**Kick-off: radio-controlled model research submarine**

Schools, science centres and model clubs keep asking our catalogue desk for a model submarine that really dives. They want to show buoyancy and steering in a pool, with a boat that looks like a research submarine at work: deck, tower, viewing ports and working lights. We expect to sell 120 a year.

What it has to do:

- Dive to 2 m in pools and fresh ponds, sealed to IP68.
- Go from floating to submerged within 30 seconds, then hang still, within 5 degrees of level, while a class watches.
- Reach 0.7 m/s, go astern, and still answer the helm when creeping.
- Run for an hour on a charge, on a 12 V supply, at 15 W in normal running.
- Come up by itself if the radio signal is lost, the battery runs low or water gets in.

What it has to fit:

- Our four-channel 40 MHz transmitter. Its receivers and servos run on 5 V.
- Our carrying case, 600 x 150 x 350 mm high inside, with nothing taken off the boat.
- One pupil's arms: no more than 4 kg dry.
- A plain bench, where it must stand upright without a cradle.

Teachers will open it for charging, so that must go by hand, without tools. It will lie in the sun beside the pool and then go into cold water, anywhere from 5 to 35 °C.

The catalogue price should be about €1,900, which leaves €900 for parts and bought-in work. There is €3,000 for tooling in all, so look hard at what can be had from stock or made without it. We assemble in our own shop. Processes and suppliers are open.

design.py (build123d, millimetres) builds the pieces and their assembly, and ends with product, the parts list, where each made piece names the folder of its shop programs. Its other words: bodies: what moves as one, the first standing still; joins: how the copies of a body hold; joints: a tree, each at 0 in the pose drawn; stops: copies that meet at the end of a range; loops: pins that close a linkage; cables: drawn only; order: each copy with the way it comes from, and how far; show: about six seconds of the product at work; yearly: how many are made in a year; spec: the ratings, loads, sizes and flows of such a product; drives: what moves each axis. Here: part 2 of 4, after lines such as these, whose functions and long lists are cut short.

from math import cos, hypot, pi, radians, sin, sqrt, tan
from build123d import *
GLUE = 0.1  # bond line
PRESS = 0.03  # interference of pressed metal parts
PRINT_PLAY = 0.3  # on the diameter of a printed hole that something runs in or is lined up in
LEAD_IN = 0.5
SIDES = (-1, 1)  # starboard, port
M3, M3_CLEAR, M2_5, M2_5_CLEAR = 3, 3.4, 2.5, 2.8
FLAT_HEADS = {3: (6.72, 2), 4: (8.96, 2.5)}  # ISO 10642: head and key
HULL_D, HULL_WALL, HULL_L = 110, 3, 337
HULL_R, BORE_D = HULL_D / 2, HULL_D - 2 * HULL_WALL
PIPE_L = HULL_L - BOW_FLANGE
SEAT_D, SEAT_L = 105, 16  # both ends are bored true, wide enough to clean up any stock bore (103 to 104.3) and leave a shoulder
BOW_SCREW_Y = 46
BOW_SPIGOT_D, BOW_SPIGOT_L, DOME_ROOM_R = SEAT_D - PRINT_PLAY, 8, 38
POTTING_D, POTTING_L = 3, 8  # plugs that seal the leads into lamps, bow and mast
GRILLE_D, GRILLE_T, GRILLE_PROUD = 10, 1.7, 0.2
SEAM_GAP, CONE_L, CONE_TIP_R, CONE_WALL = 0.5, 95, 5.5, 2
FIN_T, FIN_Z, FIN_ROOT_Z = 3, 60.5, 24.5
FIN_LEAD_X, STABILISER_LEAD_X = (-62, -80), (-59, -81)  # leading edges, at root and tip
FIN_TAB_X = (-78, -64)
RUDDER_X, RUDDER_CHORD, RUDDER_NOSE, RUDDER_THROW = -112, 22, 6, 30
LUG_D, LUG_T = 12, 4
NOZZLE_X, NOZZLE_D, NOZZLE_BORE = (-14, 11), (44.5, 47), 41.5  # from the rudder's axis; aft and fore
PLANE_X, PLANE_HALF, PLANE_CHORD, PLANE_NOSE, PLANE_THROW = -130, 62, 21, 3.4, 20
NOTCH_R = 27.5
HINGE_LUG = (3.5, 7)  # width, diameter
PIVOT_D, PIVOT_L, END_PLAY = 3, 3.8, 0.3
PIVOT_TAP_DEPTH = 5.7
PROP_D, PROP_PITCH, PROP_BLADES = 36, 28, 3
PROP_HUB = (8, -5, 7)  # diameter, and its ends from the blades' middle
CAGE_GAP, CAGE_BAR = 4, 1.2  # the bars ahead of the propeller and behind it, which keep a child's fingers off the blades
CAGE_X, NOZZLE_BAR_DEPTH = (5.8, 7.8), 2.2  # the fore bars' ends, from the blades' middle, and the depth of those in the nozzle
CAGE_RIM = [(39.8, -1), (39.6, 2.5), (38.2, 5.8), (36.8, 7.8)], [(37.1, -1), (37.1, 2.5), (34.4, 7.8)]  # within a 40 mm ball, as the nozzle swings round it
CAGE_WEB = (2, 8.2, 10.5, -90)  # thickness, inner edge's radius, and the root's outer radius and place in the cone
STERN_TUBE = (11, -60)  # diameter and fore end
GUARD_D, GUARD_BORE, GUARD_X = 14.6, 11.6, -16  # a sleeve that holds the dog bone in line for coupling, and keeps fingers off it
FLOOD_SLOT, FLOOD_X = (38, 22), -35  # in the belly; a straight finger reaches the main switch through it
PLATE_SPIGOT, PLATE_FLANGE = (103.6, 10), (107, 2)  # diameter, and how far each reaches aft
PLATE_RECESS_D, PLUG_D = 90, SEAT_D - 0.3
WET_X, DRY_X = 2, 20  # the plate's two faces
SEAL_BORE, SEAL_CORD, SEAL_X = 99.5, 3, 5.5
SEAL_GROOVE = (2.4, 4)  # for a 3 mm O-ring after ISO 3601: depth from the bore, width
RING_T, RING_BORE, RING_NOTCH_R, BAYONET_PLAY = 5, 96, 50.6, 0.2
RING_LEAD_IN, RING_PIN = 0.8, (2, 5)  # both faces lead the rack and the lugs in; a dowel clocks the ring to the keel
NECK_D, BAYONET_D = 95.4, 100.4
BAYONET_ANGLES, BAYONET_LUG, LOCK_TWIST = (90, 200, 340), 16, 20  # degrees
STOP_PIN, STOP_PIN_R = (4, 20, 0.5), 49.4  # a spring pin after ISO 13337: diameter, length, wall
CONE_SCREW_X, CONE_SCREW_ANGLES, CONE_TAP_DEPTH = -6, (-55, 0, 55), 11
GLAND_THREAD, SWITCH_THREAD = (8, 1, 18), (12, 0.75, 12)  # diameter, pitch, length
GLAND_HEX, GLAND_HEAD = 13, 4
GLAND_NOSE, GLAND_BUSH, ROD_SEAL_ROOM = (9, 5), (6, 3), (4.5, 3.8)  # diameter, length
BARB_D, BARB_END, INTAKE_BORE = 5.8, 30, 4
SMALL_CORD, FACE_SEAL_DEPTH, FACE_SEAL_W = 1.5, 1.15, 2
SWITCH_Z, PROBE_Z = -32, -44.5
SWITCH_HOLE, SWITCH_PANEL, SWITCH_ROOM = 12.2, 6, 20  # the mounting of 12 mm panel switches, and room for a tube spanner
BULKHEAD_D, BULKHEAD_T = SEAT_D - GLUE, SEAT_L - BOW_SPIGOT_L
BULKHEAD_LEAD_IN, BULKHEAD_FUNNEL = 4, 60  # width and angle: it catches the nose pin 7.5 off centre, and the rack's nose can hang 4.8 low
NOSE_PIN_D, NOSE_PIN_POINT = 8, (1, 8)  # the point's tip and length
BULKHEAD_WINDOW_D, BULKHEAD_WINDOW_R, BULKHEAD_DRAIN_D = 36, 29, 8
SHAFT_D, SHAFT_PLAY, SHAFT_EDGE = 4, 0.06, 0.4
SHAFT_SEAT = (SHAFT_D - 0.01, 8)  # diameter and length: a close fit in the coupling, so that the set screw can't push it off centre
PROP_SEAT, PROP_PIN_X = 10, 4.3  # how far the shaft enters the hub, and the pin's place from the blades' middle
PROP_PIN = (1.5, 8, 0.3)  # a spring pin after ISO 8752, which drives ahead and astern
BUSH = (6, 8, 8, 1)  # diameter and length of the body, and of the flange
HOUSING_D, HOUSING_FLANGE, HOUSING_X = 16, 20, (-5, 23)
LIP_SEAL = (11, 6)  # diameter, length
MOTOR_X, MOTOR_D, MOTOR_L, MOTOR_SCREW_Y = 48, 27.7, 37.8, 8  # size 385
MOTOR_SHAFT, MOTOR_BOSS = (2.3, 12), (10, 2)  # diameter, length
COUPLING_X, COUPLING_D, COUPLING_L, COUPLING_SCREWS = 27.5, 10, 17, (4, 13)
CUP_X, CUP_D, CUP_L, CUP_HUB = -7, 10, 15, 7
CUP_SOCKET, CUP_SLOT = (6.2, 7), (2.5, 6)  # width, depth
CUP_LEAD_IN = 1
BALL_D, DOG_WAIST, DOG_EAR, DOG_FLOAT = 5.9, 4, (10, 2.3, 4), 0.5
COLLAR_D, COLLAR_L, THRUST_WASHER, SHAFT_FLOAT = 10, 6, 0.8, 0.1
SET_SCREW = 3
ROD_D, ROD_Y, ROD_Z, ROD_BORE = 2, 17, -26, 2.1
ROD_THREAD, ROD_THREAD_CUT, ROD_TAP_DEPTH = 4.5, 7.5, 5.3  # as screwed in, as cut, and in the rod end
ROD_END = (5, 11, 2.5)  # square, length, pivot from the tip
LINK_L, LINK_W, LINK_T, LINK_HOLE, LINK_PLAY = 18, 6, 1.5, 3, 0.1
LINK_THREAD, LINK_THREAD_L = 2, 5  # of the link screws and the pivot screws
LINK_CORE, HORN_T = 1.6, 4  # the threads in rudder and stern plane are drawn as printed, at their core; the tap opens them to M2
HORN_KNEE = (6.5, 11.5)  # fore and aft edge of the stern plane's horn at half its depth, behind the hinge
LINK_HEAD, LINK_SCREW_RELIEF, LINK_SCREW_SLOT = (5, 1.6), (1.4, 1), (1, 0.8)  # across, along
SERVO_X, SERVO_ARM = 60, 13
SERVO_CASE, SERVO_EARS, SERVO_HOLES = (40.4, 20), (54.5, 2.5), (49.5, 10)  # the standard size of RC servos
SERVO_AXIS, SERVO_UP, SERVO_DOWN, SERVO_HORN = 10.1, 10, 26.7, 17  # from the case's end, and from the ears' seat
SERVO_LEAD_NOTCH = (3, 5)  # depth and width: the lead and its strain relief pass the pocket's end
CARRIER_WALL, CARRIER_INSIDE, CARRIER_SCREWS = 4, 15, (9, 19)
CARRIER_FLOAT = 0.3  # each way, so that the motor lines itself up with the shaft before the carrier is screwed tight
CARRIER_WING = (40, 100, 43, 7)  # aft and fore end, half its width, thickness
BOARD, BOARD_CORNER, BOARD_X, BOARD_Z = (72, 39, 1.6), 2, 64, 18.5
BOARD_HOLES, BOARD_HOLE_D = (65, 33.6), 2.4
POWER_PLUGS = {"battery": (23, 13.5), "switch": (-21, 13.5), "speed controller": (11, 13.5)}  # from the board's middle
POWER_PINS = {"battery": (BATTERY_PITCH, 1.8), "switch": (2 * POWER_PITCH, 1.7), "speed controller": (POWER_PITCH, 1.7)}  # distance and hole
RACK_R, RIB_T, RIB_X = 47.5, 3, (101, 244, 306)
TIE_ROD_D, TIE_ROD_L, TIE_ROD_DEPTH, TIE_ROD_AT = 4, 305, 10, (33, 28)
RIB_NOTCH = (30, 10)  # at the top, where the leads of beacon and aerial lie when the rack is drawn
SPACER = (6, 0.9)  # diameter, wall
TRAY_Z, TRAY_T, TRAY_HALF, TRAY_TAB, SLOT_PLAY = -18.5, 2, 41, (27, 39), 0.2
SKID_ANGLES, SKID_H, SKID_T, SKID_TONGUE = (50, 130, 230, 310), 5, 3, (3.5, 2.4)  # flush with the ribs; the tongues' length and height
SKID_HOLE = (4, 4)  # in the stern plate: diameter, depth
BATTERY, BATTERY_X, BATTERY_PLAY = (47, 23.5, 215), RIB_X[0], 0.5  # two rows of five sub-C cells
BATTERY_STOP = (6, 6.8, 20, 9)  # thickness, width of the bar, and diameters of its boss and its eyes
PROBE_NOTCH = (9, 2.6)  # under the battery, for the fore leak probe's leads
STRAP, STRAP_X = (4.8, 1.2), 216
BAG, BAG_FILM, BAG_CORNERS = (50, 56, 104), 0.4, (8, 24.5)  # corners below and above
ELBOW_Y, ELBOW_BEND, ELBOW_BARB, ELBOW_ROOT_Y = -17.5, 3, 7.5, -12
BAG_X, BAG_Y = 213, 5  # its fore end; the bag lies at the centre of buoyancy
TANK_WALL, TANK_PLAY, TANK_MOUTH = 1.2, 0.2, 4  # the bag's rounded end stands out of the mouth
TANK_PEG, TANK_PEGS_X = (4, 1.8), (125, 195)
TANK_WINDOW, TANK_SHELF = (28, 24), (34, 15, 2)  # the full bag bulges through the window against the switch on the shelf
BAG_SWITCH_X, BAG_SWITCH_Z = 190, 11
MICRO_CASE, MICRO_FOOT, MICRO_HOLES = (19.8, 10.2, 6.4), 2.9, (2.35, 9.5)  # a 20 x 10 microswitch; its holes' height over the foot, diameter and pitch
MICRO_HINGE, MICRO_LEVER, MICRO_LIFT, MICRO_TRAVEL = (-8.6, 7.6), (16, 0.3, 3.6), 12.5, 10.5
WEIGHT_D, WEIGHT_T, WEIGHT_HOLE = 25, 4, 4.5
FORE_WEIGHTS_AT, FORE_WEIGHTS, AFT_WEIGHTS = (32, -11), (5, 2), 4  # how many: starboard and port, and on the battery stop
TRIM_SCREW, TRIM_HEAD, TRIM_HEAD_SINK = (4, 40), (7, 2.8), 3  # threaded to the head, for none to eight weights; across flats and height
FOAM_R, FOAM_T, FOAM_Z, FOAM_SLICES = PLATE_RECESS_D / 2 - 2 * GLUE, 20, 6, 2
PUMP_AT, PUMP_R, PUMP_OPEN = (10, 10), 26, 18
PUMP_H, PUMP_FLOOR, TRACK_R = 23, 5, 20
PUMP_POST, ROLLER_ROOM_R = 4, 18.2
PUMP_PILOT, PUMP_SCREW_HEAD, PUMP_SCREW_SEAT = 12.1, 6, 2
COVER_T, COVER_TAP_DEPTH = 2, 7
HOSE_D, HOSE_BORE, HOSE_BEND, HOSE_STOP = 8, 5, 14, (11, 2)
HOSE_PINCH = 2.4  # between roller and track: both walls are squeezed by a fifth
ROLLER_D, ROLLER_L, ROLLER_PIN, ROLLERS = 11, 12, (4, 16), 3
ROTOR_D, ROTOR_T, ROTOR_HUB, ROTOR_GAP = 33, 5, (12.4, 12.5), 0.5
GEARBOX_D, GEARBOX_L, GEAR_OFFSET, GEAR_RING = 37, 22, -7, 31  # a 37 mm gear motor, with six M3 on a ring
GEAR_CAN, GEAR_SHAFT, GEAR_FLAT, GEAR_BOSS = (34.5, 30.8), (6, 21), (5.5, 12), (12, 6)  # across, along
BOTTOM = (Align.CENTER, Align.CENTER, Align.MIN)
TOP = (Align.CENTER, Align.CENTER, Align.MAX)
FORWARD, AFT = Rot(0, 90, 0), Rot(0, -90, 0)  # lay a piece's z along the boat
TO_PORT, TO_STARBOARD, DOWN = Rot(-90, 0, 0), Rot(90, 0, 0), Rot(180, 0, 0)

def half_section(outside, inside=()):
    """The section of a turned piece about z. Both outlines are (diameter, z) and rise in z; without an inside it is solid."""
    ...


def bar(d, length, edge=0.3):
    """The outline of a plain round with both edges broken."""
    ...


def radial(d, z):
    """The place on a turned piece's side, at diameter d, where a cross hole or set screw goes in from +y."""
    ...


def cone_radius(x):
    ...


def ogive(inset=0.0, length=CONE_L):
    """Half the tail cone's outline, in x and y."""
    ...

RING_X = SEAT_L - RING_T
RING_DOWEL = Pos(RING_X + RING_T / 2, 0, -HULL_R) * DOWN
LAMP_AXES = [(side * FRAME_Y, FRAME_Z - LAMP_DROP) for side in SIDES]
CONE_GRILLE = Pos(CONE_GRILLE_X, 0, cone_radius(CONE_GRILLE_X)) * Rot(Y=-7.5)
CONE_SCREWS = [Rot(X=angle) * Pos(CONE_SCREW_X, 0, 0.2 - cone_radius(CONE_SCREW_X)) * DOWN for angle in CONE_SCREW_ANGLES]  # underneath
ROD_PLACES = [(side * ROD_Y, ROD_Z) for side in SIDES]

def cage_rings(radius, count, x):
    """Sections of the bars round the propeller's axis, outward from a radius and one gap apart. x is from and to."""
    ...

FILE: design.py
def make_tail_cone():
    tube_d, tube_x = STERN_TUBE
    with BuildPart() as frames:  # stern tube, guard, fin sockets and rod guides
        with Locations(Pos(tube_x, 0, 0) * AFT):
            Cylinder(tube_d / 2, CONE_L, align=BOTTOM)
        with Locations(Pos(X=GUARD_X) * AFT):
            Cylinder(GUARD_D / 2, GUARD_X - FIN_TAB_X[1], align=BOTTOM)
        with BuildSketch(Plane.YZ.offset(FIN_TAB_X[1] + 2)):
            Rectangle(HULL_D, FIN_T + 2 * CONE_WALL)
            Rectangle(FIN_T + 2 * CONE_WALL, HULL_D)
        extrude(amount=-CONE_L)
        with Locations(Plane.YZ.offset(-54)), Locations(*ROD_PLACES):
            Cylinder(3, 25, align=TOP)
        with Locations(CONE_GRILLE):
            Cylinder(GRILLE_D / 2 + 1.5, 3.5, align=TOP)
        with Locations(AFT):
            Cylinder(HULL_R, PLATE_SPIGOT[1], align=BOTTOM)
    with BuildPart() as room:
        revolve(ogive(CONE_WALL, CONE_L - 10), Axis.X)
        add(frames.part, mode=Mode.SUBTRACT)
    with BuildPart() as cone:
        revolve(ogive(), Axis.X)
        add(room.part, mode=Mode.SUBTRACT)
        mouth, rebate = PLATE_SPIGOT[0] + 0.5, PLATE_FLANGE[0] + 0.5
        revolve(AFT * half_section([(HULL_D + 1, 0), (HULL_D + 1, SEAM_GAP), (rebate, SEAM_GAP), (rebate, PLATE_FLANGE[1]), (mouth + 1, PLATE_FLANGE[1]),
                                    (mouth, PLATE_FLANGE[1] + LEAD_IN), (mouth, PLATE_SPIGOT[1] + 2)]), Axis.X, mode=Mode.SUBTRACT)
        with Locations(Pos(X=GUARD_X) * FORWARD):
            CounterSinkHole(GUARD_BORE / 2, GUARD_D / 2 - LEAD_IN, GUARD_X - tube_x, 60)
        with Locations(Pos(tube_x, 0, 0) * FORWARD):  # reamed in one pass for both bushes
            CounterSinkHole(BUSH[0] / 2, BUSH[0] / 2 + 0.4, CONE_L, 90)
        with Locations(Plane.YZ.offset(-54)), Locations(*ROD_PLACES):
            CounterSinkHole(ROD_D / 2 + 0.2, 2.2, 30, 90)
        for turn in (0, 90, 180, 270):
            with Locations(Rot(X=turn) * Pos(sum(FIN_TAB_X) / 2, 0, 15)):
                Box(FIN_TAB_X[1] - FIN_TAB_X[0] + 2 * GLUE, FIN_T + 2 * GLUE, HULL_R, align=BOTTOM, mode=Mode.SUBTRACT)
        with Locations(CONE_GRILLE * Pos(Z=1)):
            CounterBoreHole(GRILLE_D / 2 - 1, GRILLE_D / 2 + GLUE, 1 + GRILLE_T - GRILLE_PROUD, 6)
        with Locations(*CONE_SCREWS):
            CounterSinkHole(M3_CLEAR / 2, FLAT_HEADS[M3][0] / 2, 4, 90)
            Cylinder(FLAT_HEADS[M3][0] / 2, 1, align=BOTTOM, mode=Mode.SUBTRACT)
        with BuildSketch(Plane.XY.offset(-HULL_R)):
            with Locations((FLOOD_X, 0)):
                SlotOverall(*FLOOD_SLOT)
        extrude(amount=20, mode=Mode.SUBTRACT)
        aft, fore = [RUDDER_X + x for x in CAGE_X]
        thickness, inside, root, root_x = CAGE_WEB
        for turn in (45, 135, 225, 315):  # the propeller's cage; its webs leave the collar's set screw in reach
            with BuildSketch(Rot(X=turn) * TO_STARBOARD):
                Polygon((root_x, inside), (root_x, root), (fore, PROP_D / 2), (aft, PROP_D / 2), (aft, inside), align=None)
            extrude(amount=thickness / 2, both=True)
        rim = FORWARD * half_section(*[[(d, RUDDER_X + x) for d, x in side] for side in CAGE_RIM])
        for ring in [*cage_rings(PROP_HUB[0] / 2, 2, (aft, fore)), rim]:
            revolve(ring, Axis.X)
        with Locations((RUDDER_X + PROP_PIN_X, 0, 0)):  # the propeller's pin goes in through the rim
            Cylinder(PROP_PIN[0] / 2 + PRINT_PLAY, PROP_D + 10, mode=Mode.SUBTRACT)
    return cone.part


def make_fin():
    trailing = RUDDER_X + RUDDER_NOSE + 0.7
    with BuildPart() as fin:
        with BuildSketch(Plane.XZ) as outline:
            Polygon((trailing, FIN_ROOT_Z), (FIN_LEAD_X[0], FIN_ROOT_Z), (FIN_LEAD_X[0], cone_radius(FIN_LEAD_X[0]) - 2), (FIN_LEAD_X[1], FIN_Z), (trailing, FIN_Z),
                    align=None)
            fillet(outline.vertices().group_by(Axis.Y)[-1].sort_by(Axis.X)[-1], 18)
        extrude(amount=FIN_T / 2, both=True)
        fillet([edge for edge in fin.edges().filter_by(Plane.XZ) if edge.center().Z > 40 and edge.center().X > trailing + 1], 1)
        revolve(ogive(-GLUE / 2), Axis.X, mode=Mode.SUBTRACT)
        with Locations((sum(FIN_TAB_X) / 2, 0, 15)):  # tab
            Box(FIN_TAB_X[1] - FIN_TAB_X[0], FIN_T, cone_radius(FIN_TAB_X[1]) - 14.5, align=BOTTOM)
        with BuildSketch(Plane.XY.offset(FIN_Z + 0.5)):  # the rudder hangs in this lug
            with Locations((RUDDER_X, 0)):
                Circle(LUG_D / 2)
                Polygon((3, -5.1), (10, -0.5), (10, 0.5), (3, 5.1), align=None)
                Circle((PIVOT_D + PRINT_PLAY) / 2, mode=Mode.SUBTRACT)
        extrude(amount=-LUG_T)
    return fin.part


def make_stabiliser():
    trailing, (lug_w, lug_d) = PLANE_X + PLANE_NOSE + 0.6, HINGE_LUG
    with BuildPart() as stabiliser:
        with BuildSketch() as outline:
            root = cone_radius(STABILISER_LEAD_X[0]) - 2
            Polygon((trailing, NOTCH_R), (STABILISER_LEAD_X[0], NOTCH_R), (STABILISER_LEAD_X[0], root), (STABILISER_LEAD_X[1], PLANE_HALF), (trailing, PLANE_HALF),
                    align=None)
            fillet(outline.vertices().group_by(Axis.Y)[-1].sort_by(Axis.X)[-1], 10)
        extrude(amount=FIN_T / 2, both=True)
        fillet([edge for edge in stabiliser.edges().filter_by(Plane.XY) if edge.center().Y > 42 and edge.center().X > trailing + 1], 1)
        revolve(ogive(-GLUE / 2), Axis.X, mode=Mode.SUBTRACT)
        with Locations((sum(FIN_TAB_X) / 2, 15, 0)):  # tab
            Box(FIN_TAB_X[1] - FIN_TAB_X[0], cone_radius(FIN_TAB_X[1]) - 14.5, FIN_T, align=(Align.CENTER, Align.MIN, Align.CENTER))
        with BuildSketch(Plane.XZ.offset(-PLANE_HALF)):  # the stern plane hangs in this lug
            with Locations((PLANE_X, 0)):
                Circle(lug_d / 2)
                Polygon((1, -3.3), (9, -1), (9, 1), (1, 3.3), align=None)
                Circle((PIVOT_D + PRINT_PLAY) / 2, mode=Mode.SUBTRACT)
        extrude(amount=lug_w)
    return stabiliser.part


TILLER_Z = ROD_Z - ROD_END[0] / 2  # the underside, where the link lies
HORN_Y = -ROD_Y - ROD_END[0] / 2  # the outboard face, likewise
RUDDER_SEATS = [end * Pos(Z=FIN_Z + 0.5 - LUG_T - END_PLAY) for end in (Rot(), DOWN)]  # where the pivot screws' shoulders bear
PLANE_SEATS = [end * Pos(Z=PLANE_HALF - HINGE_LUG[0] - END_PLAY) for end in (TO_STARBOARD, TO_PORT)]


def make_rudder():
    """Steering nozzle and blade in one. Its origin is on its hinge."""
    (aft, fore), (aft_d, fore_d) = NOZZLE_X, NOZZLE_D
    with BuildPart() as rudder:
        with BuildSketch(Plane.XZ) as blade:
            with Locations((RUDDER_NOSE, 0)):
                Rectangle(RUDDER_NOSE + RUDDER_CHORD, 2 * FIN_Z, align=(Align.MAX, Align.CENTER))
            fillet(blade.vertices().group_by(Axis.X)[0], 10)
        extrude(amount=FIN_T / 2, both=True)
        fillet([edge for edge in rudder.edges().filter_by(Plane.XZ) if edge.center().X < RUDDER_NOSE - 1], 1)
        revolve(FORWARD * half_section([(aft_d, aft), (fore_d, fore - 5), (fore_d, fore - 0.6), (fore_d - 1.2, fore)]), Axis.X)
        revolve(FORWARD * half_section([(NOZZLE_BORE + 0.5, aft), (NOZZLE_BORE, 0), (NOZZLE_BORE, fore - 4), (fore_d - 3.2, fore)]), Axis.X, mode=Mode.SUBTRACT)
        with Locations((aft, 0, 0)):  # bars behind the propeller, backed by the blade
            Box(NOZZLE_BAR_DEPTH, FIN_T, NOZZLE_BORE + 1.5, align=(Align.MIN, Align.CENTER, Align.CENTER))
            Box(NOZZLE_BAR_DEPTH, NOZZLE_BORE + 1.5, CAGE_BAR, align=(Align.MIN, Align.CENTER, Align.CENTER))
        for ring in cage_rings(FIN_T / 2, 3, (aft, aft + NOZZLE_BAR_DEPTH)):
            revolve(ring, Axis.X)
        with Locations(*RUDDER_SEATS):
            Cone(FIN_T / 2 + 0.1, 2.6, 11, align=TOP)
            Cylinder(LUG_D / 2 + 0.6, LUG_T + 1, align=BOTTOM, mode=Mode.SUBTRACT)
            Hole(LINK_CORE / 2, PIVOT_TAP_DEPTH + 1)
        with BuildSketch(Plane.XY.offset(TILLER_Z)):  # tiller
            with Locations((0, ROD_Y / 2)):
                SlotCenterToCenter(ROD_Y, LINK_W, rotation=90)
            with Locations((0, ROD_Y)):
                Circle(LINK_CORE / 2, mode=Mode.SUBTRACT)
        extrude(amount=ROD_END[0])
    return rudder.part


def make_stern_plane():
    """One flap across the whole span, notched for the nozzle. Its origin is on its hinge."""
    with BuildPart() as plane:
        with BuildSketch() as outline:
            with Locations((PLANE_NOSE, 0)):
                Rectangle(PLANE_NOSE + PLANE_CHORD, 2 * PLANE_HALF, align=(Align.MAX, Align.CENTER))
            fillet(outline.vertices().group_by(Axis.X)[0], 6)
        extrude(amount=FIN_T / 2, both=True)
        fillet([edge for edge in plane.edges().filter_by(Plane.XY) if edge.center().X < PLANE_NOSE - 1], 1)
        with Locations((RUDDER_X - PLANE_X, 0, 0)):
            Cylinder(NOTCH_R, FIN_T, mode=Mode.SUBTRACT)
        with Locations(*PLANE_SEATS):
            Cone(FIN_T / 2 + 0.1, 2.6, 11, align=TOP)
            Box(HINGE_LUG[1] + 1.4, 8, 5, align=BOTTOM, mode=Mode.SUBTRACT)
            Hole(LINK_CORE / 2, PIVOT_TAP_DEPTH + 1)
        with BuildSketch(Plane.XZ.offset(-HORN_Y)):  # horn, cranked round the nozzle's rim
            Polygon((-15, -1), (-7.5, -1), (-HORN_KNEE[0], ROD_Z / 2), (2.6, ROD_Z + 1.4), (-2.6, ROD_Z - 1.4), (-HORN_KNEE[1], ROD_Z / 2 - 2), align=None)
        extrude(amount=-HORN_T)
        with Locations(Pos(0, HORN_Y, ROD_Z) * TO_STARBOARD):
            Cylinder(LINK_W / 2, LINK_THREAD_L, align=TOP)
            Hole(LINK_CORE / 2, LINK_THREAD_L)
    return plane.part


def make_propeller():
    hub_d, aft, fore = PROP_HUB
    with BuildPart() as blade:
        for share, chord, thick in ((0.18, 7, 1.8), (0.4, 11, 1.5), (0.62, 14, 1.3), (0.82, 13, 1.1), (0.98, 6, 1)):
            radius = share * PROP_D / 2
            with BuildSketch(Plane.YZ.offset(radius)):
                Ellipse(chord / 2, thick / 2, rotation=Vector(2 * pi * radius, PROP_PITCH).get_angle(Vector(1, 0)))
        loft()
    with BuildPart() as propeller:
        revolve(half_section([(3, aft - 5), (6.4, aft - 2.5), (hub_d, aft), (hub_d, fore)]), Axis.Z)
        with PolarLocations(0, PROP_BLADES):
            add(blade.part)
        with Locations((0, 0, fore)):
            Hole(SHAFT_D / 2, PROP_SEAT + 1.5)
        with Locations(radial(hub_d, PROP_PIN_X)):
            Hole(PROP_PIN[0] / 2, hub_d)
    return propeller.part


# ================================================================ Stern plate and bayonet
ACROSS = Location(Plane.YZ)  # lays a flat piece across the boat: its x to port, its y up, its z forward
PLATE_OUTLINE = [(PLATE_SPIGOT[0] - 1, -PLATE_SPIGOT[1]), (PLATE_SPIGOT[0], LEAD_IN - PLATE_SPIGOT[1]), (PLATE_SPIGOT[0], -PLATE_FLANGE[1]),
                 (PLATE_FLANGE[0], -PLATE_FLANGE[1]), (PLATE_FLANGE[0], 0), (PLUG_D, 0), (PLUG_D, RING_X - 1.2), (PLUG_D - 1, RING_X - 0.2),
                 (BAYONET_D, RING_X - 0.2), (BAYONET_D, DRY_X - LEAD_IN), (BAYONET_D - 1, DRY_X)]
PLATE_BORE = [(PLATE_RECESS_D, -PLATE_SPIGOT[1]), (PLATE_RECESS_D, WET_X), (HOUSING_D, WET_X), (HOUSING_D, DRY_X)]
PLATE_GROOVES = [(SEAT_D - 2 * SEAL_GROOVE[0], SEAL_X - SEAL_GROOVE[1] / 2, SEAL_X + SEAL_GROOVE[1] / 2),
                 (NECK_D - 0.4, RING_X - 0.2, SEAT_L + BAYONET_PLAY)]  # diameter, from, to
TIE_RODS = [(y * TIE_ROD_AT[0], z * TIE_ROD_AT[1]) for y in SIDES for z in SIDES]
CARRIER_HOLES = [(y * CARRIER_SCREWS[0], z * CARRIER_SCREWS[1]) for y in SIDES for z in SIDES]
HOSE_R = TRACK_R - HOSE_D / 2
PUMP_MOUTH_Y = PUMP_AT[0] - PUMP_OPEN
INTAKE_AT = (PUMP_MOUTH_Y - HOSE_STOP[1] - HOSE_BEND, PUMP_AT[1] + HOSE_R)
BAG_PORT_AT = (ELBOW_Y, PUMP_AT[1] - HOSE_R)
STOP = Pos(X=RING_X + RING_T / 2) * Rot(X=BAYONET_ANGLES[0] - 90) * Pos(Z=STOP_PIN_R - STOP_PIN[1])
PLATE_TAPS = [(TIE_RODS, TIE_ROD_D, TIE_ROD_DEPTH + 1.5), (CARRIER_HOLES, M3, 9)]  # blind, from the dry side: places, thread, depth
SKID_R = RACK_R - SKID_H + SKID_TONGUE[1] / 2  # to the middle of a skid's tongues
SKID_HOLES = [(SKID_R * cos(radians(angle)), SKID_R * sin(radians(angle))) for angle in SKID_ANGLES]
GLAND_PLACES, SWITCH_AT = [*ROD_PLACES, INTAKE_AT], (0, SWITCH_Z)
PLATE_PORTS = [(GLAND_PLACES, GLAND_THREAD[0], GLAND_THREAD[0]), ([SWITCH_AT], SWITCH_HOLE, SWITCH_THREAD[0])]  # through: places, hole, bore of the O-ring


def sector(radius, start, end):
    with BuildSketch() as slice_:
        with BuildLine():
            arc = CenterArc((0, 0), radius, start, end - start)
            Polyline(arc @ 1, (0, 0), arc @ 0)
        make_face()
    return slice_.sketch


def lug_outline():
    """Three lugs at uneven angles, so that the stern goes in one way only."""
    with BuildSketch() as lugs:
        Circle(NECK_D / 2)
        for angle in BAYONET_ANGLES:
            add(sector(BAYONET_D / 2 + 1, angle - 2 - BAYONET_LUG, angle - 2))
        fillet([corner for corner in lugs.vertices() if abs(hypot(corner.X, corner.Y) - NECK_D / 2) < 0.01 and abs(corner.Y) > 0.01], 2.2)
    return lugs.sketch


def make_stern_plate():
    with BuildPart() as plate:
        revolve(half_section(PLATE_OUTLINE, PLATE_BORE), Axis.Z)
        for d, start, end in PLATE_GROOVES:
            revolve(half_section([(HULL_D, start), (HULL_D, end)], [(d, start), (d, end)]), Axis.Z, mode=Mode.SUBTRACT)
        with BuildSketch(Plane.XY.offset(DRY_X)):
            Circle(HULL_R)
            add(lug_outline(), mode=Mode.SUBTRACT)
        extrude(amount=SEAT_L - DRY_X, mode=Mode.SUBTRACT)
        for places, d, depth in PLATE_TAPS:
            with Locations(Pos(Z=DRY_X)), Locations(*places):
                Hole(d / 2, depth)
        for places, d, ring in PLATE_PORTS:
            with Locations(*[Pos(y, z, WET_X) * DOWN for y, z in places]):
                CounterBoreHole(d / 2, ring / 2 + FACE_SEAL_W, FACE_SEAL_DEPTH, DRY_X)
        with Locations(Pos(Z=DRY_X)), Locations(*SKID_HOLES):
            Hole(SKID_HOLE[0] / 2, SKID_HOLE[1])
        with Locations((*SWITCH_AT, DRY_X)):
            Hole(SWITCH_ROOM / 2, DRY_X - WET_X - SWITCH_PANEL)
        with Locations(*[ACROSS.inverse() * place for place in CONE_SCREWS]):
            Hole(M3 / 2, CONE_TAP_DEPTH)
        with Locations(ACROSS.inverse() * STOP):
            Cylinder(STOP_PIN[0] / 2, STOP_PIN[1], align=BOTTOM, mode=Mode.SUBTRACT)
    return plate.part


def ring_opening():
    """The stop pin travels from one flank of its notch to the other."""
    margin = STOP_PIN[0] / 2 / STOP_PIN_R * 180 / pi + 0.05
    with BuildSketch() as opening:
        Circle(RING_BORE / 2)
        for angle in BAYONET_ANGLES:
            add(sector(RING_NOTCH_R, angle - margin, angle + LOCK_TWIST + margin))
        fillet([corner for corner in opening.vertices() if hypot(corner.X, corner.Y) > RING_NOTCH_R - 0.01], 1.1)
    return opening.sketch


RING_D = SEAT_D - GLUE
RING_HOLE = (Pos(X=RING_X) * ACROSS).inverse() * RING_DOWEL * Pos(Z=RING_D / 2 - HULL_R)
RING_HOLE_DEPTH = RING_PIN[1] - HULL_R + RING_D / 2


def make_bayonet_ring():
    """Its rim stays square, to seat on the pipe's shoulder; the pipe's mouth leads it in."""
    with BuildPart() as ring:
        with BuildSketch():
            Circle(RING_D / 2)
            add(ring_opening(), mode=Mode.SUBTRACT)
        extrude(amount=RING_T)
        chamfer([edge for face in ring.faces().filter_by(Plane.XY) for edge in face.inner_wires()[0].edges()], RING_LEAD_IN)
        with Locations(RING_HOLE):
            Hole((RING_PIN[0] + GLUE) / 2, RING_HOLE_DEPTH)
    return ring.part


BULKHEAD_X = PIPE_L - SEAT_L
BULKHEAD_WINDOWS = [(BULKHEAD_WINDOW_R * cos(radians(angle)), BULKHEAD_WINDOW_R * sin(radians(angle))) for angle in (225, 315)]  # its y points down
BULKHEAD_HOLES = [(BULKHEAD_DRAIN_D, [(0, DOME_ROOM_R)]), (POTTING_D, [(y, -z) for y, z in LAMP_AXES])]  # the dome's drain, and the lamps' leads


def make_bow_bulkhead():
    """Seats on the pipe's shoulder, backs the bow's joint, steadies the nose of the rack and stops the battery."""
    with BuildPart() as bulkhead:
        Cylinder(BULKHEAD_D / 2, BULKHEAD_T, align=TOP)
        CounterSinkHole(NOSE_PIN_D / 2, NOSE_PIN_D / 2 + BULKHEAD_LEAD_IN, BULKHEAD_T, BULKHEAD_FUNNEL)
        for d, places in [(BULKHEAD_WINDOW_D, BULKHEAD_WINDOWS), *BULKHEAD_HOLES]:
            with Locations(*places):
                Hole(d / 2, BULKHEAD_T)
        with GridLocations(2 * BOW_SCREW_Y, 0, 2, 1):
            Hole(M3 / 2, BULKHEAD_T)
    return bulkhead.part


def gland_thread():
    """Relief and thread in front of a hollow bolt's head."""
    d, pitch, length = GLAND_THREAD
    return [(d - 1.4 * pitch, 0), (d - 1.4 * pitch, 2 * pitch), (d, 2 * pitch), (d, length - 0.7)]


HEX_CORNERS = round(GLAND_HEX / cos(radians(30)) + 0.1, 1)
GLAND_AFT = -GLAND_HEAD - GLAND_NOSE[1]

GLAND_OUTLINE = [(GLAND_NOSE[0] - 1, GLAND_AFT), (GLAND_NOSE[0], GLAND_AFT + LEAD_IN), (GLAND_NOSE[0], -GLAND_HEAD), (HEX_CORNERS, -GLAND_HEAD), (HEX_CORNERS, 0),
                 *gland_thread(), (GLAND_THREAD[0] - 1.4, GLAND_THREAD[2])]
GLAND_BORE = [(GLAND_BUSH[0], GLAND_AFT), (GLAND_BUSH[0], GLAND_AFT + GLAND_BUSH[1]), (ROD_SEAL_ROOM[0], GLAND_AFT + GLAND_BUSH[1]),
              (ROD_SEAL_ROOM[0], GLAND_AFT + GLAND_BUSH[1] + ROD_SEAL_ROOM[1]), (ROD_BORE, GLAND_AFT + GLAND_BUSH[1] + ROD_SEAL_ROOM[1]),
              (ROD_BORE, GLAND_THREAD[2])]
INTAKE_OUTLINE = [(HEX_CORNERS, -GLAND_HEAD), (HEX_CORNERS, 0), *gland_thread(), (GLAND_THREAD[0] - 1.4, GLAND_THREAD[2]),
                  (GLAND_THREAD[0] - 1.4, DRY_X - WET_X + 1), (BARB_D - 0.6, DRY_X - WET_X + 1), (BARB_D - 0.6, BARB_END - 4.5), (BARB_D, BARB_END - 3.5),
                  (BARB_D - 0.9, BARB_END)]


def make_rod_gland():
    """A hollow bolt; two greased O-rings in its head seal the pushrod."""
    with BuildPart() as gland:
        revolve(half_section(GLAND_OUTLINE, GLAND_BORE), Axis.Z)
        with BuildSketch():
            RegularPolygon(GLAND_HEX / 2, 6, major_radius=False)
        extrude(amount=BARB_END, both=True, mode=Mode.INTERSECT)
    return gland.part


GLAND_BUSH_OUTLINE = bar(GLAND_BUSH[0] + PRESS, GLAND_BUSH[1]), [(ROD_BORE, 0), (ROD_BORE, GLAND_BUSH[1])]


def make_gland_bush():
    """Knurled outside, and pressed in over the O-rings."""
    with BuildPart() as bush:
        revolve(half_section(*GLAND_BUSH_OUTLINE), Axis.Z)
    return bush.part


def make_intake():
    with BuildPart() as intake:
        revolve(half_section(INTAKE_OUTLINE, [(INTAKE_BORE, -GLAND_HEAD), (INTAKE_BORE, BARB_END)]), Axis.Z)
        with BuildSketch():
            RegularPolygon(GLAND_HEX / 2, 6, major_radius=False)
        extrude(amount=BARB_END, both=True, mode=Mode.INTERSECT)
    return intake.part


# ================================================================ Propeller drive
HOUSING_OUTLINE = [(HOUSING_FLANGE - 1, HOUSING_X[0]), (HOUSING_FLANGE, HOUSING_X[0] + LEAD_IN), (HOUSING_FLANGE, WET_X), (HOUSING_D - GLUE, WET_X),
                   (HOUSING_D - GLUE, HOUSING_X[1] - LEAD_IN), (HOUSING_D - 1, HOUSING_X[1])]
HOUSING_BORE = [(LIP_SEAL[0] + 0.8, HOUSING_X[0]), (LIP_SEAL[0], HOUSING_X[0] + 0.8), (LIP_SEAL[0], HOUSING_X[0] + LIP_SEAL[1]),
                (BUSH[0], HOUSING_X[0] + LIP_SEAL[1]), (BUSH[0], HOUSING_X[1])]
BUSH_OUTLINE = [(BUSH[0] - 0.6, -BUSH[1]), (BUSH[0] + PRESS, 0.5 - BUSH[1]), (BUSH[0] + PRESS, 0), (BUSH[2], 0),
                (BUSH[2], BUSH[3])], [(SHAFT_D, -BUSH[1]), (SHAFT_D, BUSH[3])]
AFT_CUP_X = STERN_TUBE[1] + BUSH[3] + THRUST_WASHER + SHAFT_FLOAT
COLLAR_X = -CONE_L - BUSH[3] - THRUST_WASHER - SHAFT_FLOAT
SEAL_SHAFT_X = (CUP_X - CUP_HUB, MOTOR_X - MOTOR_SHAFT[1] - 1)
TAIL_SHAFT_X = (RUDDER_X + PROP_HUB[2] - PROP_SEAT, AFT_CUP_X + CUP_HUB)
SEAL_SHAFT_L, TAIL_SHAFT_L = SEAL_SHAFT_X[1] - SEAL_SHAFT_X[0], TAIL_SHAFT_X[1] - TAIL_SHAFT_X[0]
TAIL_SHAFT_HOLE = radial(SHAFT_D, RUDDER_X + PROP_PIN_X - TAIL_SHAFT_X[0])
BALL_INSET = CUP_L - CUP_SOCKET[1] + BALL_D / 2 + DOG_FLOAT
BALLS_X = (AFT_CUP_X + BALL_INSET, CUP_X - BALL_INSET)
DOG_SPAN = BALLS_X[1] - BALLS_X[0]
COUPLING_SEAT = SEAL_SHAFT_X[1] + 0.6 - COUPLING_X
COUPLING_OUTLINE = bar(COUPLING_D, COUPLING_L), [(SHAFT_D, 0), (SHAFT_D, COUPLING_SEAT), (MOTOR_SHAFT[0], COUPLING_SEAT), (MOTOR_SHAFT[0], COUPLING_L)]
CUP_OUTLINE = bar(CUP_D, CUP_L), [(SHAFT_D, 0), (SHAFT_D, CUP_L - CUP_SOCKET[1]), (CUP_SOCKET[0], CUP_L - CUP_SOCKET[1]),
                                  (CUP_SOCKET[0], CUP_L - CUP_LEAD_IN), (CUP_SOCKET[0] + 2 * CUP_LEAD_IN, CUP_L)]
COLLAR_OUTLINE = bar(COLLAR_D, COLLAR_L), [(SHAFT_D, 0), (SHAFT_D, COLLAR_L)]


def make_seal_housing():
    """The bore between lip seal and bush is packed with grease, which feeds both."""
    with BuildPart() as housing:
        revolve(half_section(HOUSING_OUTLINE, HOUSING_BORE), Axis.Z)
    return housing.part


def make_bush():
    with BuildPart() as bush:
        revolve(half_section(*BUSH_OUTLINE), Axis.Z)
    return bush.part


def make_seal_shaft():
    with BuildPart() as shaft:
        journal, (seat, length) = SHAFT_D - SHAFT_PLAY, SHAFT_SEAT
        revolve(half_section([*bar(journal, SEAL_SHAFT_L, SHAFT_EDGE)[:2], (journal, SEAL_SHAFT_L - length), (seat, SEAL_SHAFT_L - length),
                              *bar(seat, SEAL_SHAFT_L, SHAFT_EDGE)[2:]]), Axis.Z)
    return shaft.part


def make_tail_shaft():
    """The propeller's end is at z = 0."""
    with BuildPart() as shaft:
        revolve(half_section(bar(SHAFT_D - SHAFT_PLAY, TAIL_SHAFT_L, SHAFT_EDGE)), Axis.Z)
        with Locations(TAIL_SHAFT_HOLE):
            Hole(PROP_PIN[0] / 2, SHAFT_D)
    return shaft.part


def make_motor_coupling():
    with BuildPart() as coupling:
        revolve(half_section(*COUPLING_OUTLINE), Axis.Z)
        with Locations(*[radial(COUPLING_D, z) for z in COUPLING_SCREWS]):
            Hole(SET_SCREW / 2, COUPLING_D / 2)
    return coupling.part


def make_drive_cup():
    with BuildPart() as cup:
        revolve(half_section(*CUP_OUTLINE), Axis.Z)
        with Locations((0, 0, CUP_L)):
            Box(CUP_D, CUP_SLOT[0], CUP_SLOT[1], align=TOP, mode=Mode.SUBTRACT)
        with BuildSketch(Plane.YZ):  # the slot's flared mouth
            mouth = CUP_SLOT[0] / 2 + CUP_LEAD_IN
            Polygon((-mouth, CUP_L), (0, CUP_L - mouth), (mouth, CUP_L), align=None)
        extrude(amount=CUP_D, both=True, mode=Mode.SUBTRACT)
        with Locations(radial(CUP_D, CUP_HUB / 2)):
            Hole(SET_SCREW / 2, CUP_D / 2)
    return cup.part


def make_dog_bone():
    with BuildPart() as bone:
        Cylinder(DOG_WAIST / 2, DOG_SPAN, align=BOTTOM)
        with Locations((0, 0, 0), (0, 0, DOG_SPAN)):
            Sphere(BALL_D / 2)
            Box(*DOG_EAR)
    return bone.part


def make_collar():
    with BuildPart() as collar:
        revolve(half_section(*COLLAR_OUTLINE), Axis.Z)
        with Locations(radial(COLLAR_D, COLLAR_L / 2)):
            Hole(SET_SCREW / 2, COLLAR_D / 2)
    return collar.part


# ================================================================ Servo linkages and drive carrier
SHOULDER_L = LINK_T + 2 * LINK_PLAY
SERVO_HORN_Z = ROD_Z + ROD_END[0] / 2 + SHOULDER_L
SERVO_Z = SERVO_HORN_Z + SERVO_HORN  # the ears' seat: the servos hang upside down
SERVOS = [Pos(SERVO_X, side * (ROD_Y + SERVO_ARM), SERVO_Z) * Rot(Y=180) for side in SIDES]
SERVO_MID = SERVO_AXIS - SERVO_CASE[0] / 2
SERVO_EAR_HOLES = [(SERVO_MID + x * SERVO_HOLES[0] / 2, y * SERVO_HOLES[1] / 2) for x in SIDES for y in SIDES]
ROD_SEAT = ROD_END[1] - ROD_END[2] - ROD_THREAD  # from a rod end's pivot to the rod's tip
ROD_FORE_X = SERVO_X - LINK_L - ROD_SEAT
RUDDER_ROD_L, PLANE_ROD_L = (ROD_FORE_X - (x + LINK_L + ROD_SEAT) for x in (RUDDER_X, PLANE_X))
SCREW_SHANK = [(LINK_THREAD - 0.5, -LINK_THREAD_L), (LINK_THREAD, 0.25 - LINK_THREAD_L), (LINK_THREAD, 0)]
LINK_SCREW_OUTLINE = [*SCREW_SHANK, (LINK_HOLE - 0.05, 0), (LINK_HOLE - 0.05, SHOULDER_L), (LINK_HEAD[0], SHOULDER_L), (LINK_HEAD[0], SHOULDER_L + LINK_HEAD[1])]
PIVOT_SCREW_OUTLINE = [*SCREW_SHANK, (PIVOT_D, 0), *bar(PIVOT_D, PIVOT_L, 0.2)[2:]]
BOARD_POSTS = [(BOARD_X + x * BOARD_HOLES[0] / 2, y * BOARD_HOLES[1] / 2) for x in SIDES for y in SIDES]


def make_rudder_rod():
    with BuildPart() as rod:
        Cylinder(ROD_D / 2, RUDDER_ROD_L, align=BOTTOM)
    return rod.part


def make_plane_rod():
    with BuildPart() as rod:
        Cylinder(ROD_D / 2, PLANE_ROD_L, align=BOTTOM)
    return rod.part


def make_rod_end():
    """The pivot is along z; the pushrod comes in from +x."""
    square, length, tip = ROD_END
    with BuildPart() as end:
        with Locations((-tip, 0, 0)):
            Box(length, square, square, align=(Align.MIN, Align.CENTER, Align.CENTER))
        Cylinder(LINK_THREAD / 2, square, mode=Mode.SUBTRACT)
        with Locations(Pos(X=length - tip) * FORWARD):
            Hole(ROD_D / 2, ROD_TAP_DEPTH)
    return end.part


def link_outline():
    with BuildSketch() as outline:
        with Locations((LINK_L / 2, 0)):
            SlotCenterToCenter(LINK_L, LINK_W)
    return outline.sketch


def make_link():
    with BuildPart() as link:
        extrude(link_outline(), amount=LINK_T)
        with Locations((0, 0, LINK_T), (LINK_L, 0, LINK_T)):
            Hole(LINK_HOLE / 2, LINK_T)
    return link.part


def shoulder_screw(outline):
    """It seats at z = 0, and leaves free what runs on its shoulder."""
    relief_d, relief_l = LINK_SCREW_RELIEF
    with BuildPart() as screw:
        revolve(half_section(outline), Axis.Z)
        revolve(half_section([(LINK_HOLE, -relief_l), (LINK_HOLE, 0)], [(relief_d, -relief_l), (relief_d, 0)]), Axis.Z, mode=Mode.SUBTRACT)
        with Locations((0, 0, outline[-1][1])):
            Box(LINK_HEAD[0], *LINK_SCREW_SLOT, align=TOP, mode=Mode.SUBTRACT)
    return screw.part


def make_link_screw():
    return shoulder_screw(LINK_SCREW_OUTLINE)


def make_pivot_screw():
    return shoulder_screw(PIVOT_SCREW_OUTLINE)


def make_drive_carrier():
    """Holds the motor, both servos and the dive board on the dry side of the stern plate."""
    wing_aft, wing_fore, wing_half, wing_t = CARRIER_WING
    outside = CARRIER_INSIDE + CARRIER_WALL
    with BuildPart() as carrier:
        with BuildSketch(Plane.YZ.offset(DRY_X)):
            RectangleRounded(2 * outside, 2 * CARRIER_INSIDE, 2)
        extrude(amount=MOTOR_X - DRY_X)
        with BuildSketch(Plane.YZ.offset(DRY_X)):
            RectangleRounded(2 * CARRIER_SCREWS[0] + 8, 2 * CARRIER_SCREWS[1] + 8, 4)
        extrude(amount=CARRIER_WALL)
        with BuildSketch(Plane.XY.offset(SERVO_Z)) as wings:
            Polygon((DRY_X, outside), (wing_aft, wing_half), (wing_fore, wing_half), (wing_fore, -wing_half), (wing_aft, -wing_half), (DRY_X, -outside), align=None)
            fillet(wings.vertices().group_by(Axis.X)[-1], 3)
            with Locations((MOTOR_X, 0)):
                Rectangle(wing_fore, 2 * CARRIER_INSIDE, align=(Align.MIN, Align.CENTER), mode=Mode.SUBTRACT)
        extrude(amount=wing_t)
        with Locations((DRY_X + CARRIER_WALL, 0, 0)):  # open above and below, to reach the coupling
            Box(MOTOR_X - 3 - DRY_X - CARRIER_WALL, 2 * CARRIER_INSIDE - 2, HULL_R, align=(Align.MIN, Align.CENTER, Align.CENTER), mode=Mode.SUBTRACT)
        with Locations(Pos(Z=BOARD_Z)), Locations(*BOARD_POSTS):
            Cylinder(2.8, BOARD_Z - SERVO_Z - 1, align=TOP)
            Hole(0.85, 7)
        for servo in SERVOS:
            with Locations(servo):
                with Locations((SERVO_MID, 0)):
                    Box(SERVO_CASE[0] + 0.6, SERVO_CASE[1] + 0.6, wing_t, align=TOP, mode=Mode.SUBTRACT)
                with Locations((SERVO_AXIS, 0)):
                    Box(2 * SERVO_LEAD_NOTCH[0] + 0.6, SERVO_LEAD_NOTCH[1], wing_t, align=TOP, mode=Mode.SUBTRACT)
                with Locations(*SERVO_EAR_HOLES):
                    Hole(1.15, wing_t)
        with Locations(Plane.YZ.offset(DRY_X + CARRIER_WALL)):
            Hole(HOUSING_D / 2 + CARRIER_FLOAT, CARRIER_WALL)
            with Locations(*CARRIER_HOLES):
                Hole(M3 / 2 + CARRIER_FLOAT, CARRIER_WALL)
            with GridLocations(2 * MOTOR_SCREW_Y, 0, 2, 1):  # lets a driver through to the motor's screws
                Hole(3, CARRIER_WALL)
        with Locations(Plane.YZ.offset(MOTOR_X)):
            CounterSinkHole((MOTOR_BOSS[0] + PRINT_PLAY) / 2, MOTOR_BOSS[0] / 2 + LEAD_IN, 3, 90)
            with GridLocations(2 * MOTOR_SCREW_Y, 0, 2, 1):
                Hole(M2_5_CLEAR / 2, 3)
    return carrier.part


def make_dive_board():
    with BuildPart() as board:
        with BuildSketch():
            RectangleRounded(*BOARD[:2], BOARD_CORNER)
            with GridLocations(*BOARD_HOLES, 2, 2):
                Circle(BOARD_HOLE_D / 2, mode=Mode.SUBTRACT)
            for name, (pitch, d) in POWER_PINS.items():
                with Locations(POWER_PLUGS[name]), GridLocations(pitch, 0, 2, 1):
                    Circle(d / 2, mode=Mode.SUBTRACT)
        extrude(amount=BOARD[2])
    return board.part


# ================================================================ Rack
BATTERY_Z = TRAY_Z - BATTERY[1] / 2
BAYS = list(zip((DRY_X, RIB_X[0] + RIB_T, RIB_X[1] + RIB_T), RIB_X))  # from and to
FORE_STATIONS = [(side * FORE_WEIGHTS_AT[0], FORE_WEIGHTS_AT[1]) for side in SIDES]
LOWER_RODS, UPPER_RODS = TIE_RODS[::2], TIE_RODS[1::2]
GEAR_SCREWS = [(PUMP_AT[0] + GEAR_OFFSET + GEAR_RING / 4, PUMP_AT[1] + side * GEAR_RING / 2 * cos(radians(30))) for side in SIDES]


def rib_outline(fore=False):
    """What the ribs share: holes for the rods, a window that the battery slides through, and the notch on top.

    The fore rib has slots for the skids' tongues; the others have open notches for the skids, slots for the tray's tabs and a way for the probe's leads.
    """
    with BuildSketch() as rib:
        Circle(RACK_R)
        with Locations(*TIE_RODS):
            Circle(TIE_ROD_D / 2 + SLOT_PLAY, mode=Mode.SUBTRACT)
        with Locations((0, BATTERY_Z)):
            SlotOverall(BATTERY[0] + 2 * BATTERY_PLAY, BATTERY[1] + 2 * BATTERY_PLAY, mode=Mode.SUBTRACT)
        with Locations((0, RACK_R)):
            SlotOverall(*RIB_NOTCH, mode=Mode.SUBTRACT)
        with Locations(*[Rot(Z=angle) * Pos(X=RACK_R - SKID_H - GLUE) for angle in SKID_ANGLES]):
            Rectangle(SKID_TONGUE[1] + 2 * GLUE if fore else 2 * SKID_H, SKID_T + 2 * GLUE, align=(Align.MIN, Align.CENTER), mode=Mode.SUBTRACT)
        if not fore:
            with Locations((0, TRAY_Z + TRAY_T / 2)), GridLocations(sum(TRAY_TAB), 0, 2, 1):
                Rectangle(TRAY_TAB[1] - TRAY_TAB[0], TRAY_T + 2 * SLOT_PLAY, mode=Mode.SUBTRACT)
            with Locations((0, BATTERY_Z - BATTERY[1] / 2 - BATTERY_PLAY)):
                Rectangle(*PROBE_NOTCH, mode=Mode.SUBTRACT)
    return rib.sketch


def make_aft_rib():
    with BuildPart() as rib:
        with BuildSketch():
            add(rib_outline())
            with Locations(INTAKE_AT):
                Circle(HOSE_D / 2 + 0.3, mode=Mode.SUBTRACT)
            with Locations((0, 3)):  # cable way
                RectangleRounded(84, 30, 8, mode=Mode.SUBTRACT)
            with Locations((3, 19)):
                RectangleRounded(40, 36, 14, mode=Mode.SUBTRACT)
        extrude(amount=RIB_T)
    return rib.part


def make_pump_rib():
    with BuildPart() as rib:
        with BuildSketch():
            add(rib_outline())
            with Locations(PUMP_AT):
                Circle(GEAR_BOSS[0] / 2 + 0.15, mode=Mode.SUBTRACT)
            with Locations(*GEAR_SCREWS):
                Circle(M3_CLEAR / 2, mode=Mode.SUBTRACT)
            with Locations((-27, 6)):  # cable way
                SlotOverall(32, 22, rotation=90, mode=Mode.SUBTRACT)
        extrude(amount=RIB_T)
    return rib.part


def make_fore_rib():
    with BuildPart() as rib:
        with BuildSketch():
            add(rib_outline(fore=True))
            Circle(NOSE_PIN_D / 2, mode=Mode.SUBTRACT)
            with Locations((0, 28)):  # finger hole
                SlotOverall(42, 19, mode=Mode.SUBTRACT)
            with Locations(*FORE_STATIONS):
                Circle(WEIGHT_HOLE / 2, mode=Mode.SUBTRACT)
        extrude(amount=RIB_T)
    return rib.part


def make_tray():
    """Carries the tank and the radio between two ribs; the battery is strapped under it."""
    start, end = BAYS[1]
    with BuildPart() as tray:
        with BuildSketch():
            with Locations(((start + end) / 2, 0)):
                Rectangle(end - start - 2 * SLOT_PLAY, 2 * TRAY_HALF)
                with GridLocations(0, sum(TRAY_TAB), 1, 2):
                    Rectangle(end - start + 2 * RIB_T, TRAY_TAB[1] - TRAY_TAB[0] - 2 * SLOT_PLAY)
            with Locations((STRAP_X, 0)), GridLocations(0, BATTERY[0] + STRAP[1], 1, 2):
                Rectangle(STRAP[0] + 0.7, STRAP[1] + 1, mode=Mode.SUBTRACT)
            with Locations(*[(x, BAG_Y) for x in TANK_PEGS_X]):
                Circle((TANK_PEG[0] + PRINT_PLAY) / 2, mode=Mode.SUBTRACT)
        extrude(amount=TRAY_T)
    return tray.part


def spacer(bay):
    with BuildPart() as tube:
        Cylinder(SPACER[0] / 2, bay[1] - bay[0], align=BOTTOM)
        Hole(SPACER[0] / 2 - SPACER[1])
    return tube.part


def make_aft_spacer():
    return spacer(BAYS[0])


def make_short_spacer():
    return spacer((BAYS[0][0], BAYS[0][1] - BATTERY_STOP[0]))


def make_middle_spacer():
    return spacer(BAYS[1])


def make_fore_spacer():
    return spacer(BAYS[2])


def make_skid():
    """Carries the rack over the bayonet ring from rib to rib. Its y is the radius; its tongues sit in the stern plate and the fore rib."""
    start, end = DRY_X + SLOT_PLAY, RIB_X[2] - SLOT_PLAY
    with BuildPart() as skid:
        with BuildSketch():
            with Locations((start, RACK_R - SKID_H)):
                Rectangle(end - start, SKID_H, align=Align.MIN)
            with Locations((start - SKID_TONGUE[0], RACK_R - SKID_H)):
                Rectangle(end - start + 2 * SKID_TONGUE[0], SKID_TONGUE[1], align=Align.MIN)
        extrude(amount=SKID_T)
    return skid.part


def make_battery_stop():
    """Bridges the lower tie rods behind the battery, and carries the aft trim weights."""
    thickness, width, boss, eye = BATTERY_STOP
    with BuildPart() as stop:
        with BuildSketch() as outline:
            SlotCenterToCenter(2 * TIE_ROD_AT[0], width)
            Circle(boss / 2)
            fillet([corner for corner in outline.vertices() if abs(corner.X) < boss / 2 and abs(abs(corner.Y) - width / 2) < 0.01], 3)
            with GridLocations(2 * TIE_ROD_AT[0], 0, 2, 1):
                Circle(eye / 2)
                Circle(TIE_ROD_D / 2 + SLOT_PLAY, mode=Mode.SUBTRACT)
        extrude(amount=-thickness)
        Hole(WEIGHT_HOLE / 2, thickness)
        extrude(key_socket(TRIM_HEAD[0] + PRINT_PLAY, 0), amount=-TRIM_HEAD_SINK, mode=Mode.SUBTRACT)  # keeps the screw from turning
    return stop.part


def make_trim_weight():
    with BuildPart() as weight:
        Cylinder(WEIGHT_D / 2, WEIGHT_T, align=BOTTOM)
        Hole(WEIGHT_HOLE / 2)
    return weight.part


def make_trim_foam():
    """Closed-cell foam, high in the flooded cone, floats the weight of the stern. It clears the shaft and the intake."""
    with BuildPart() as foam:
        with BuildSketch():
            Circle(FOAM_R)
            with Locations((0, FOAM_Z)):
                Rectangle(HULL_D, HULL_R, align=(Align.CENTER, Align.MIN), mode=Mode.INTERSECT)
            Circle(HOUSING_FLANGE / 2 + 1, mode=Mode.SUBTRACT)
            with Locations(Pos(*INTAKE_AT) * Rot(Z=Vector(1, 0).get_angle(Vector(*INTAKE_AT))) * Pos(X=GLAND_HEX / 2)):
                SlotCenterToCenter(GLAND_HEX, HEX_CORNERS + 3, mode=Mode.SUBTRACT)
        extrude(amount=FOAM_T)
    return foam.part


NOSE_PIN_L = BULKHEAD_X + BULKHEAD_T + 2 + NOSE_PIN_POINT[1] - RIB_X[2] - RIB_T
NOSE_PIN_OUTLINE = [(NOSE_PIN_D - 1, -RIB_T), (NOSE_PIN_D - 2 * GLUE, LEAD_IN - RIB_T), (NOSE_PIN_D - 2 * GLUE, 0), (12, 0), (12, 4),
                    (NOSE_PIN_D - 0.3, 6), (NOSE_PIN_D - 0.3, NOSE_PIN_L - NOSE_PIN_POINT[1]), (NOSE_PIN_POINT[0], NOSE_PIN_L)]


def make_nose_pin():
    with BuildPart() as pin:
        revolve(half_section(NOSE_PIN_OUTLINE), Axis.Z)
    return pin.part


# ================================================================ Ballast pump
PUMP = Pos(RIB_X[1], *PUMP_AT) * ACROSS * DOWN  # it faces aft
ROLLER_R = TRACK_R - HOSE_PINCH - ROLLER_D / 2
ROTOR_Z = PUMP_FLOOR + ROTOR_GAP
ROLLER_Z = ROTOR_Z + ROTOR_T + 0.2
BETWEEN_POSTS = TRACK_R - HOSE_D - PUMP_POST
PUMP_SCREWS = [(y - PUMP_AT[0], z - PUMP_AT[1]) for y, z in GEAR_SCREWS]
COVER_SCREWS = [((PUMP_R + TRACK_R) / 2, 0), *[(4 - PUMP_OPEN, side * (PUMP_R + TRACK_R) / 2) for side in SIDES]]
ROLLER_PLACES = [(ROLLER_R * cos(radians(angle)), ROLLER_R * sin(radians(angle))) for angle in range(0, 360, 360 // ROLLERS)]
ROTOR_OUTLINE = [(ROTOR_D - 0.6, 0), (ROTOR_D, 0.3), (ROTOR_D, ROTOR_T - 0.3), (ROTOR_D - 0.6, ROTOR_T), (ROTOR_HUB[0], ROTOR_T),
                 *bar(*ROTOR_HUB)[2:]], [(GEAR_SHAFT[0], 0), (GEAR_SHAFT[0], ROTOR_HUB[1])]
ROTOR_SCREW = Pos(-ROTOR_HUB[0] / 2, 0, (ROTOR_T + ROTOR_HUB[1]) / 2) * AFT
ROLLER_OUTLINE = bar(ROLLER_D, ROLLER_L, 0.6), [(ROLLER_PIN[0] + 0.1, 0), (ROLLER_PIN[0] + 0.1, ROLLER_L)]


def d_shape(radius, reach=PUMP_OPEN):
    """Round where the hose is pinched, and straight to the open side."""
    with BuildSketch() as shape:
        with BuildLine():
            arc = CenterArc((0, 0), radius, -90, 180)
            Polyline(arc @ 1, (-reach, radius), (-reach, -radius), arc @ 0)
        make_face()
    return shape.sketch


def make_pump_housing():
    """The track ends on a ledge at the rollers' foot; ledge and cover keep the hose under the rollers."""
    with BuildPart() as housing:
        extrude(d_shape(PUMP_R), amount=PUMP_H)
        with BuildSketch(Plane.XY.offset(PUMP_FLOOR)):
            add(d_shape(BETWEEN_POSTS))
            Circle(ROLLER_ROOM_R)
        extrude(amount=PUMP_H, mode=Mode.SUBTRACT)
        with BuildSketch(Plane.XY.offset(ROLLER_Z)):
            add(d_shape(TRACK_R))
            with Locations((-PUMP_OPEN, 0)), GridLocations(0, 2 * BETWEEN_POSTS + PUMP_POST, 1, 2):  # two posts, for the hose's stops to bear on
                Rectangle(PUMP_OPEN, PUMP_POST, mode=Mode.SUBTRACT)
        extrude(amount=PUMP_H, mode=Mode.SUBTRACT)
        with Locations(Pos(Z=PUMP_FLOOR)):
            Hole(PUMP_PILOT / 2, PUMP_FLOOR)
            with Locations(*PUMP_SCREWS):
                CounterBoreHole(M3_CLEAR / 2, PUMP_SCREW_HEAD / 2, PUMP_FLOOR - PUMP_SCREW_SEAT, PUMP_FLOOR)
        with Locations(Pos(Z=PUMP_H)), Locations(*COVER_SCREWS):
            Hole(M2_5 / 2, COVER_TAP_DEPTH)
    return housing.part


def make_pump_cover():
    with BuildPart() as cover:
        extrude(d_shape(PUMP_R), amount=COVER_T)
        with Locations(Pos(Z=COVER_T)), Locations(*COVER_SCREWS):
            Hole(M2_5_CLEAR / 2, COVER_T)
    return cover.part


def make_pump_rotor():
    with BuildPart() as rotor:
        revolve(half_section(*ROTOR_OUTLINE), Axis.Z)
        with Locations(Pos(Z=ROTOR_T)), Locations(*ROLLER_PLACES):
            Hole((ROLLER_PIN[0] - PRESS) / 2, ROTOR_T)
        with Locations(ROTOR_SCREW):
            Hole(SET_SCREW / 2, ROTOR_HUB[0] / 2)
    return rotor.part


def make_roller():
    with BuildPart() as roller:
        revolve(half_section(*ROLLER_OUTLINE), Axis.Z)
    return roller.part


BAG_Z = TRAY_Z + TRAY_T + TANK_WALL + TANK_PLAY + BAG[1] / 2
BAG_PLACE = Pos(BAG_X, BAG_Y, BAG_Z) * ACROSS
LEVER_TIP = MICRO_HINGE[1] + MICRO_LEVER[0] * sin(radians(MICRO_LIFT)) + MICRO_LEVER[1] / 2
BAG_SWITCH = Pos(BAG_SWITCH_X, BAG_Y - BAG[0] / 2 - LEVER_TIP, BAG_SWITCH_Z)  # its lever just touches the full bag


def bag_body(inset):
    with BuildPart() as body:
        with BuildSketch(Plane.XY.offset(-inset)) as section:
            Rectangle(BAG[0] - 2 * inset, BAG[1] - 2 * inset)
            for end, radius in zip((0, -1), BAG_CORNERS):
                fillet(section.vertices().group_by(Axis.Y)[end], radius - inset)
        extrude(amount=2 * inset - BAG[2])
        fillet(body.edges().filter_by(Plane.XY), 4 - inset)
    return body.part


def make_bag_tank():
    """A rigid sleeve that bears the bag's pressure, and carries the switch that ends the filling."""
    wall_y, (shelf_l, shelf_w, shelf_t) = BAG_Y - BAG[0] / 2 - TANK_PLAY, TANK_SHELF
    with BuildPart() as tank:
        add(BAG_PLACE * bag_body(-TANK_PLAY - TANK_WALL))
        with Locations((BAG_SWITCH_X, wall_y, BAG_SWITCH_Z)):
            Box(shelf_l, shelf_w, shelf_t, align=(Align.CENTER, Align.MAX, Align.MAX))
        add(BAG_PLACE * bag_body(-TANK_PLAY), mode=Mode.SUBTRACT)
        with Locations(Pos(X=BAG_X - TANK_MOUTH) * FORWARD):
            Cylinder(HULL_R, 2 * TANK_MOUTH, align=BOTTOM, mode=Mode.SUBTRACT)
        with BuildSketch(Plane.XZ.offset(-wall_y)):
            with Locations((BAG_SWITCH_X, BAG_SWITCH_Z + MICRO_CASE[2] / 2)):
                RectangleRounded(*TANK_WINDOW, 5)
        extrude(amount=3.5, both=True, mode=Mode.SUBTRACT)
        with Locations(BAG_SWITCH), GridLocations(MICRO_HOLES[1], 0, 2, 1):
            Cylinder(MICRO_HOLES[0] / 2 - GLUE, MICRO_CASE[2], align=BOTTOM)
        with Locations(*[(x, BAG_Y, TRAY_Z + TRAY_T) for x in TANK_PEGS_X]):
            Cylinder(TANK_PEG[0] / 2, TANK_PEG[1], align=TOP)
    return tank.part


# ================================================================ Bought parts
CAP_HEADS = {2.5: (4.5, 2), 3: (5.5, 2.5), 4: (7, 3)}  # ISO 4762: head and key
NUT_FLATS = {2: 4, 4: 7}  # ISO 4032
TAPPING_HEADS = {2.2: (4, 1.8), 2.9: (5.6, 2.4)}  # ISO 7049: head and its height


def key_socket(across, z):
    with BuildSketch(Plane.XY.offset(z)) as socket:
        RegularPolygon(across / 2, 6, major_radius=False)
    return socket.sketch


def cap_screw(d, length):
    head, key = CAP_HEADS[d]
    with BuildPart() as screw:
        revolve(half_section([(0.8 * d, -length), (d, 0.1 * d - length), (d, 0), (head, 0), (head, 0.9 * d), (head - 0.2 * d, d)]), Axis.Z)
        extrude(key_socket(key, d), amount=-0.55 * d, mode=Mode.SUBTRACT)
    return screw.part
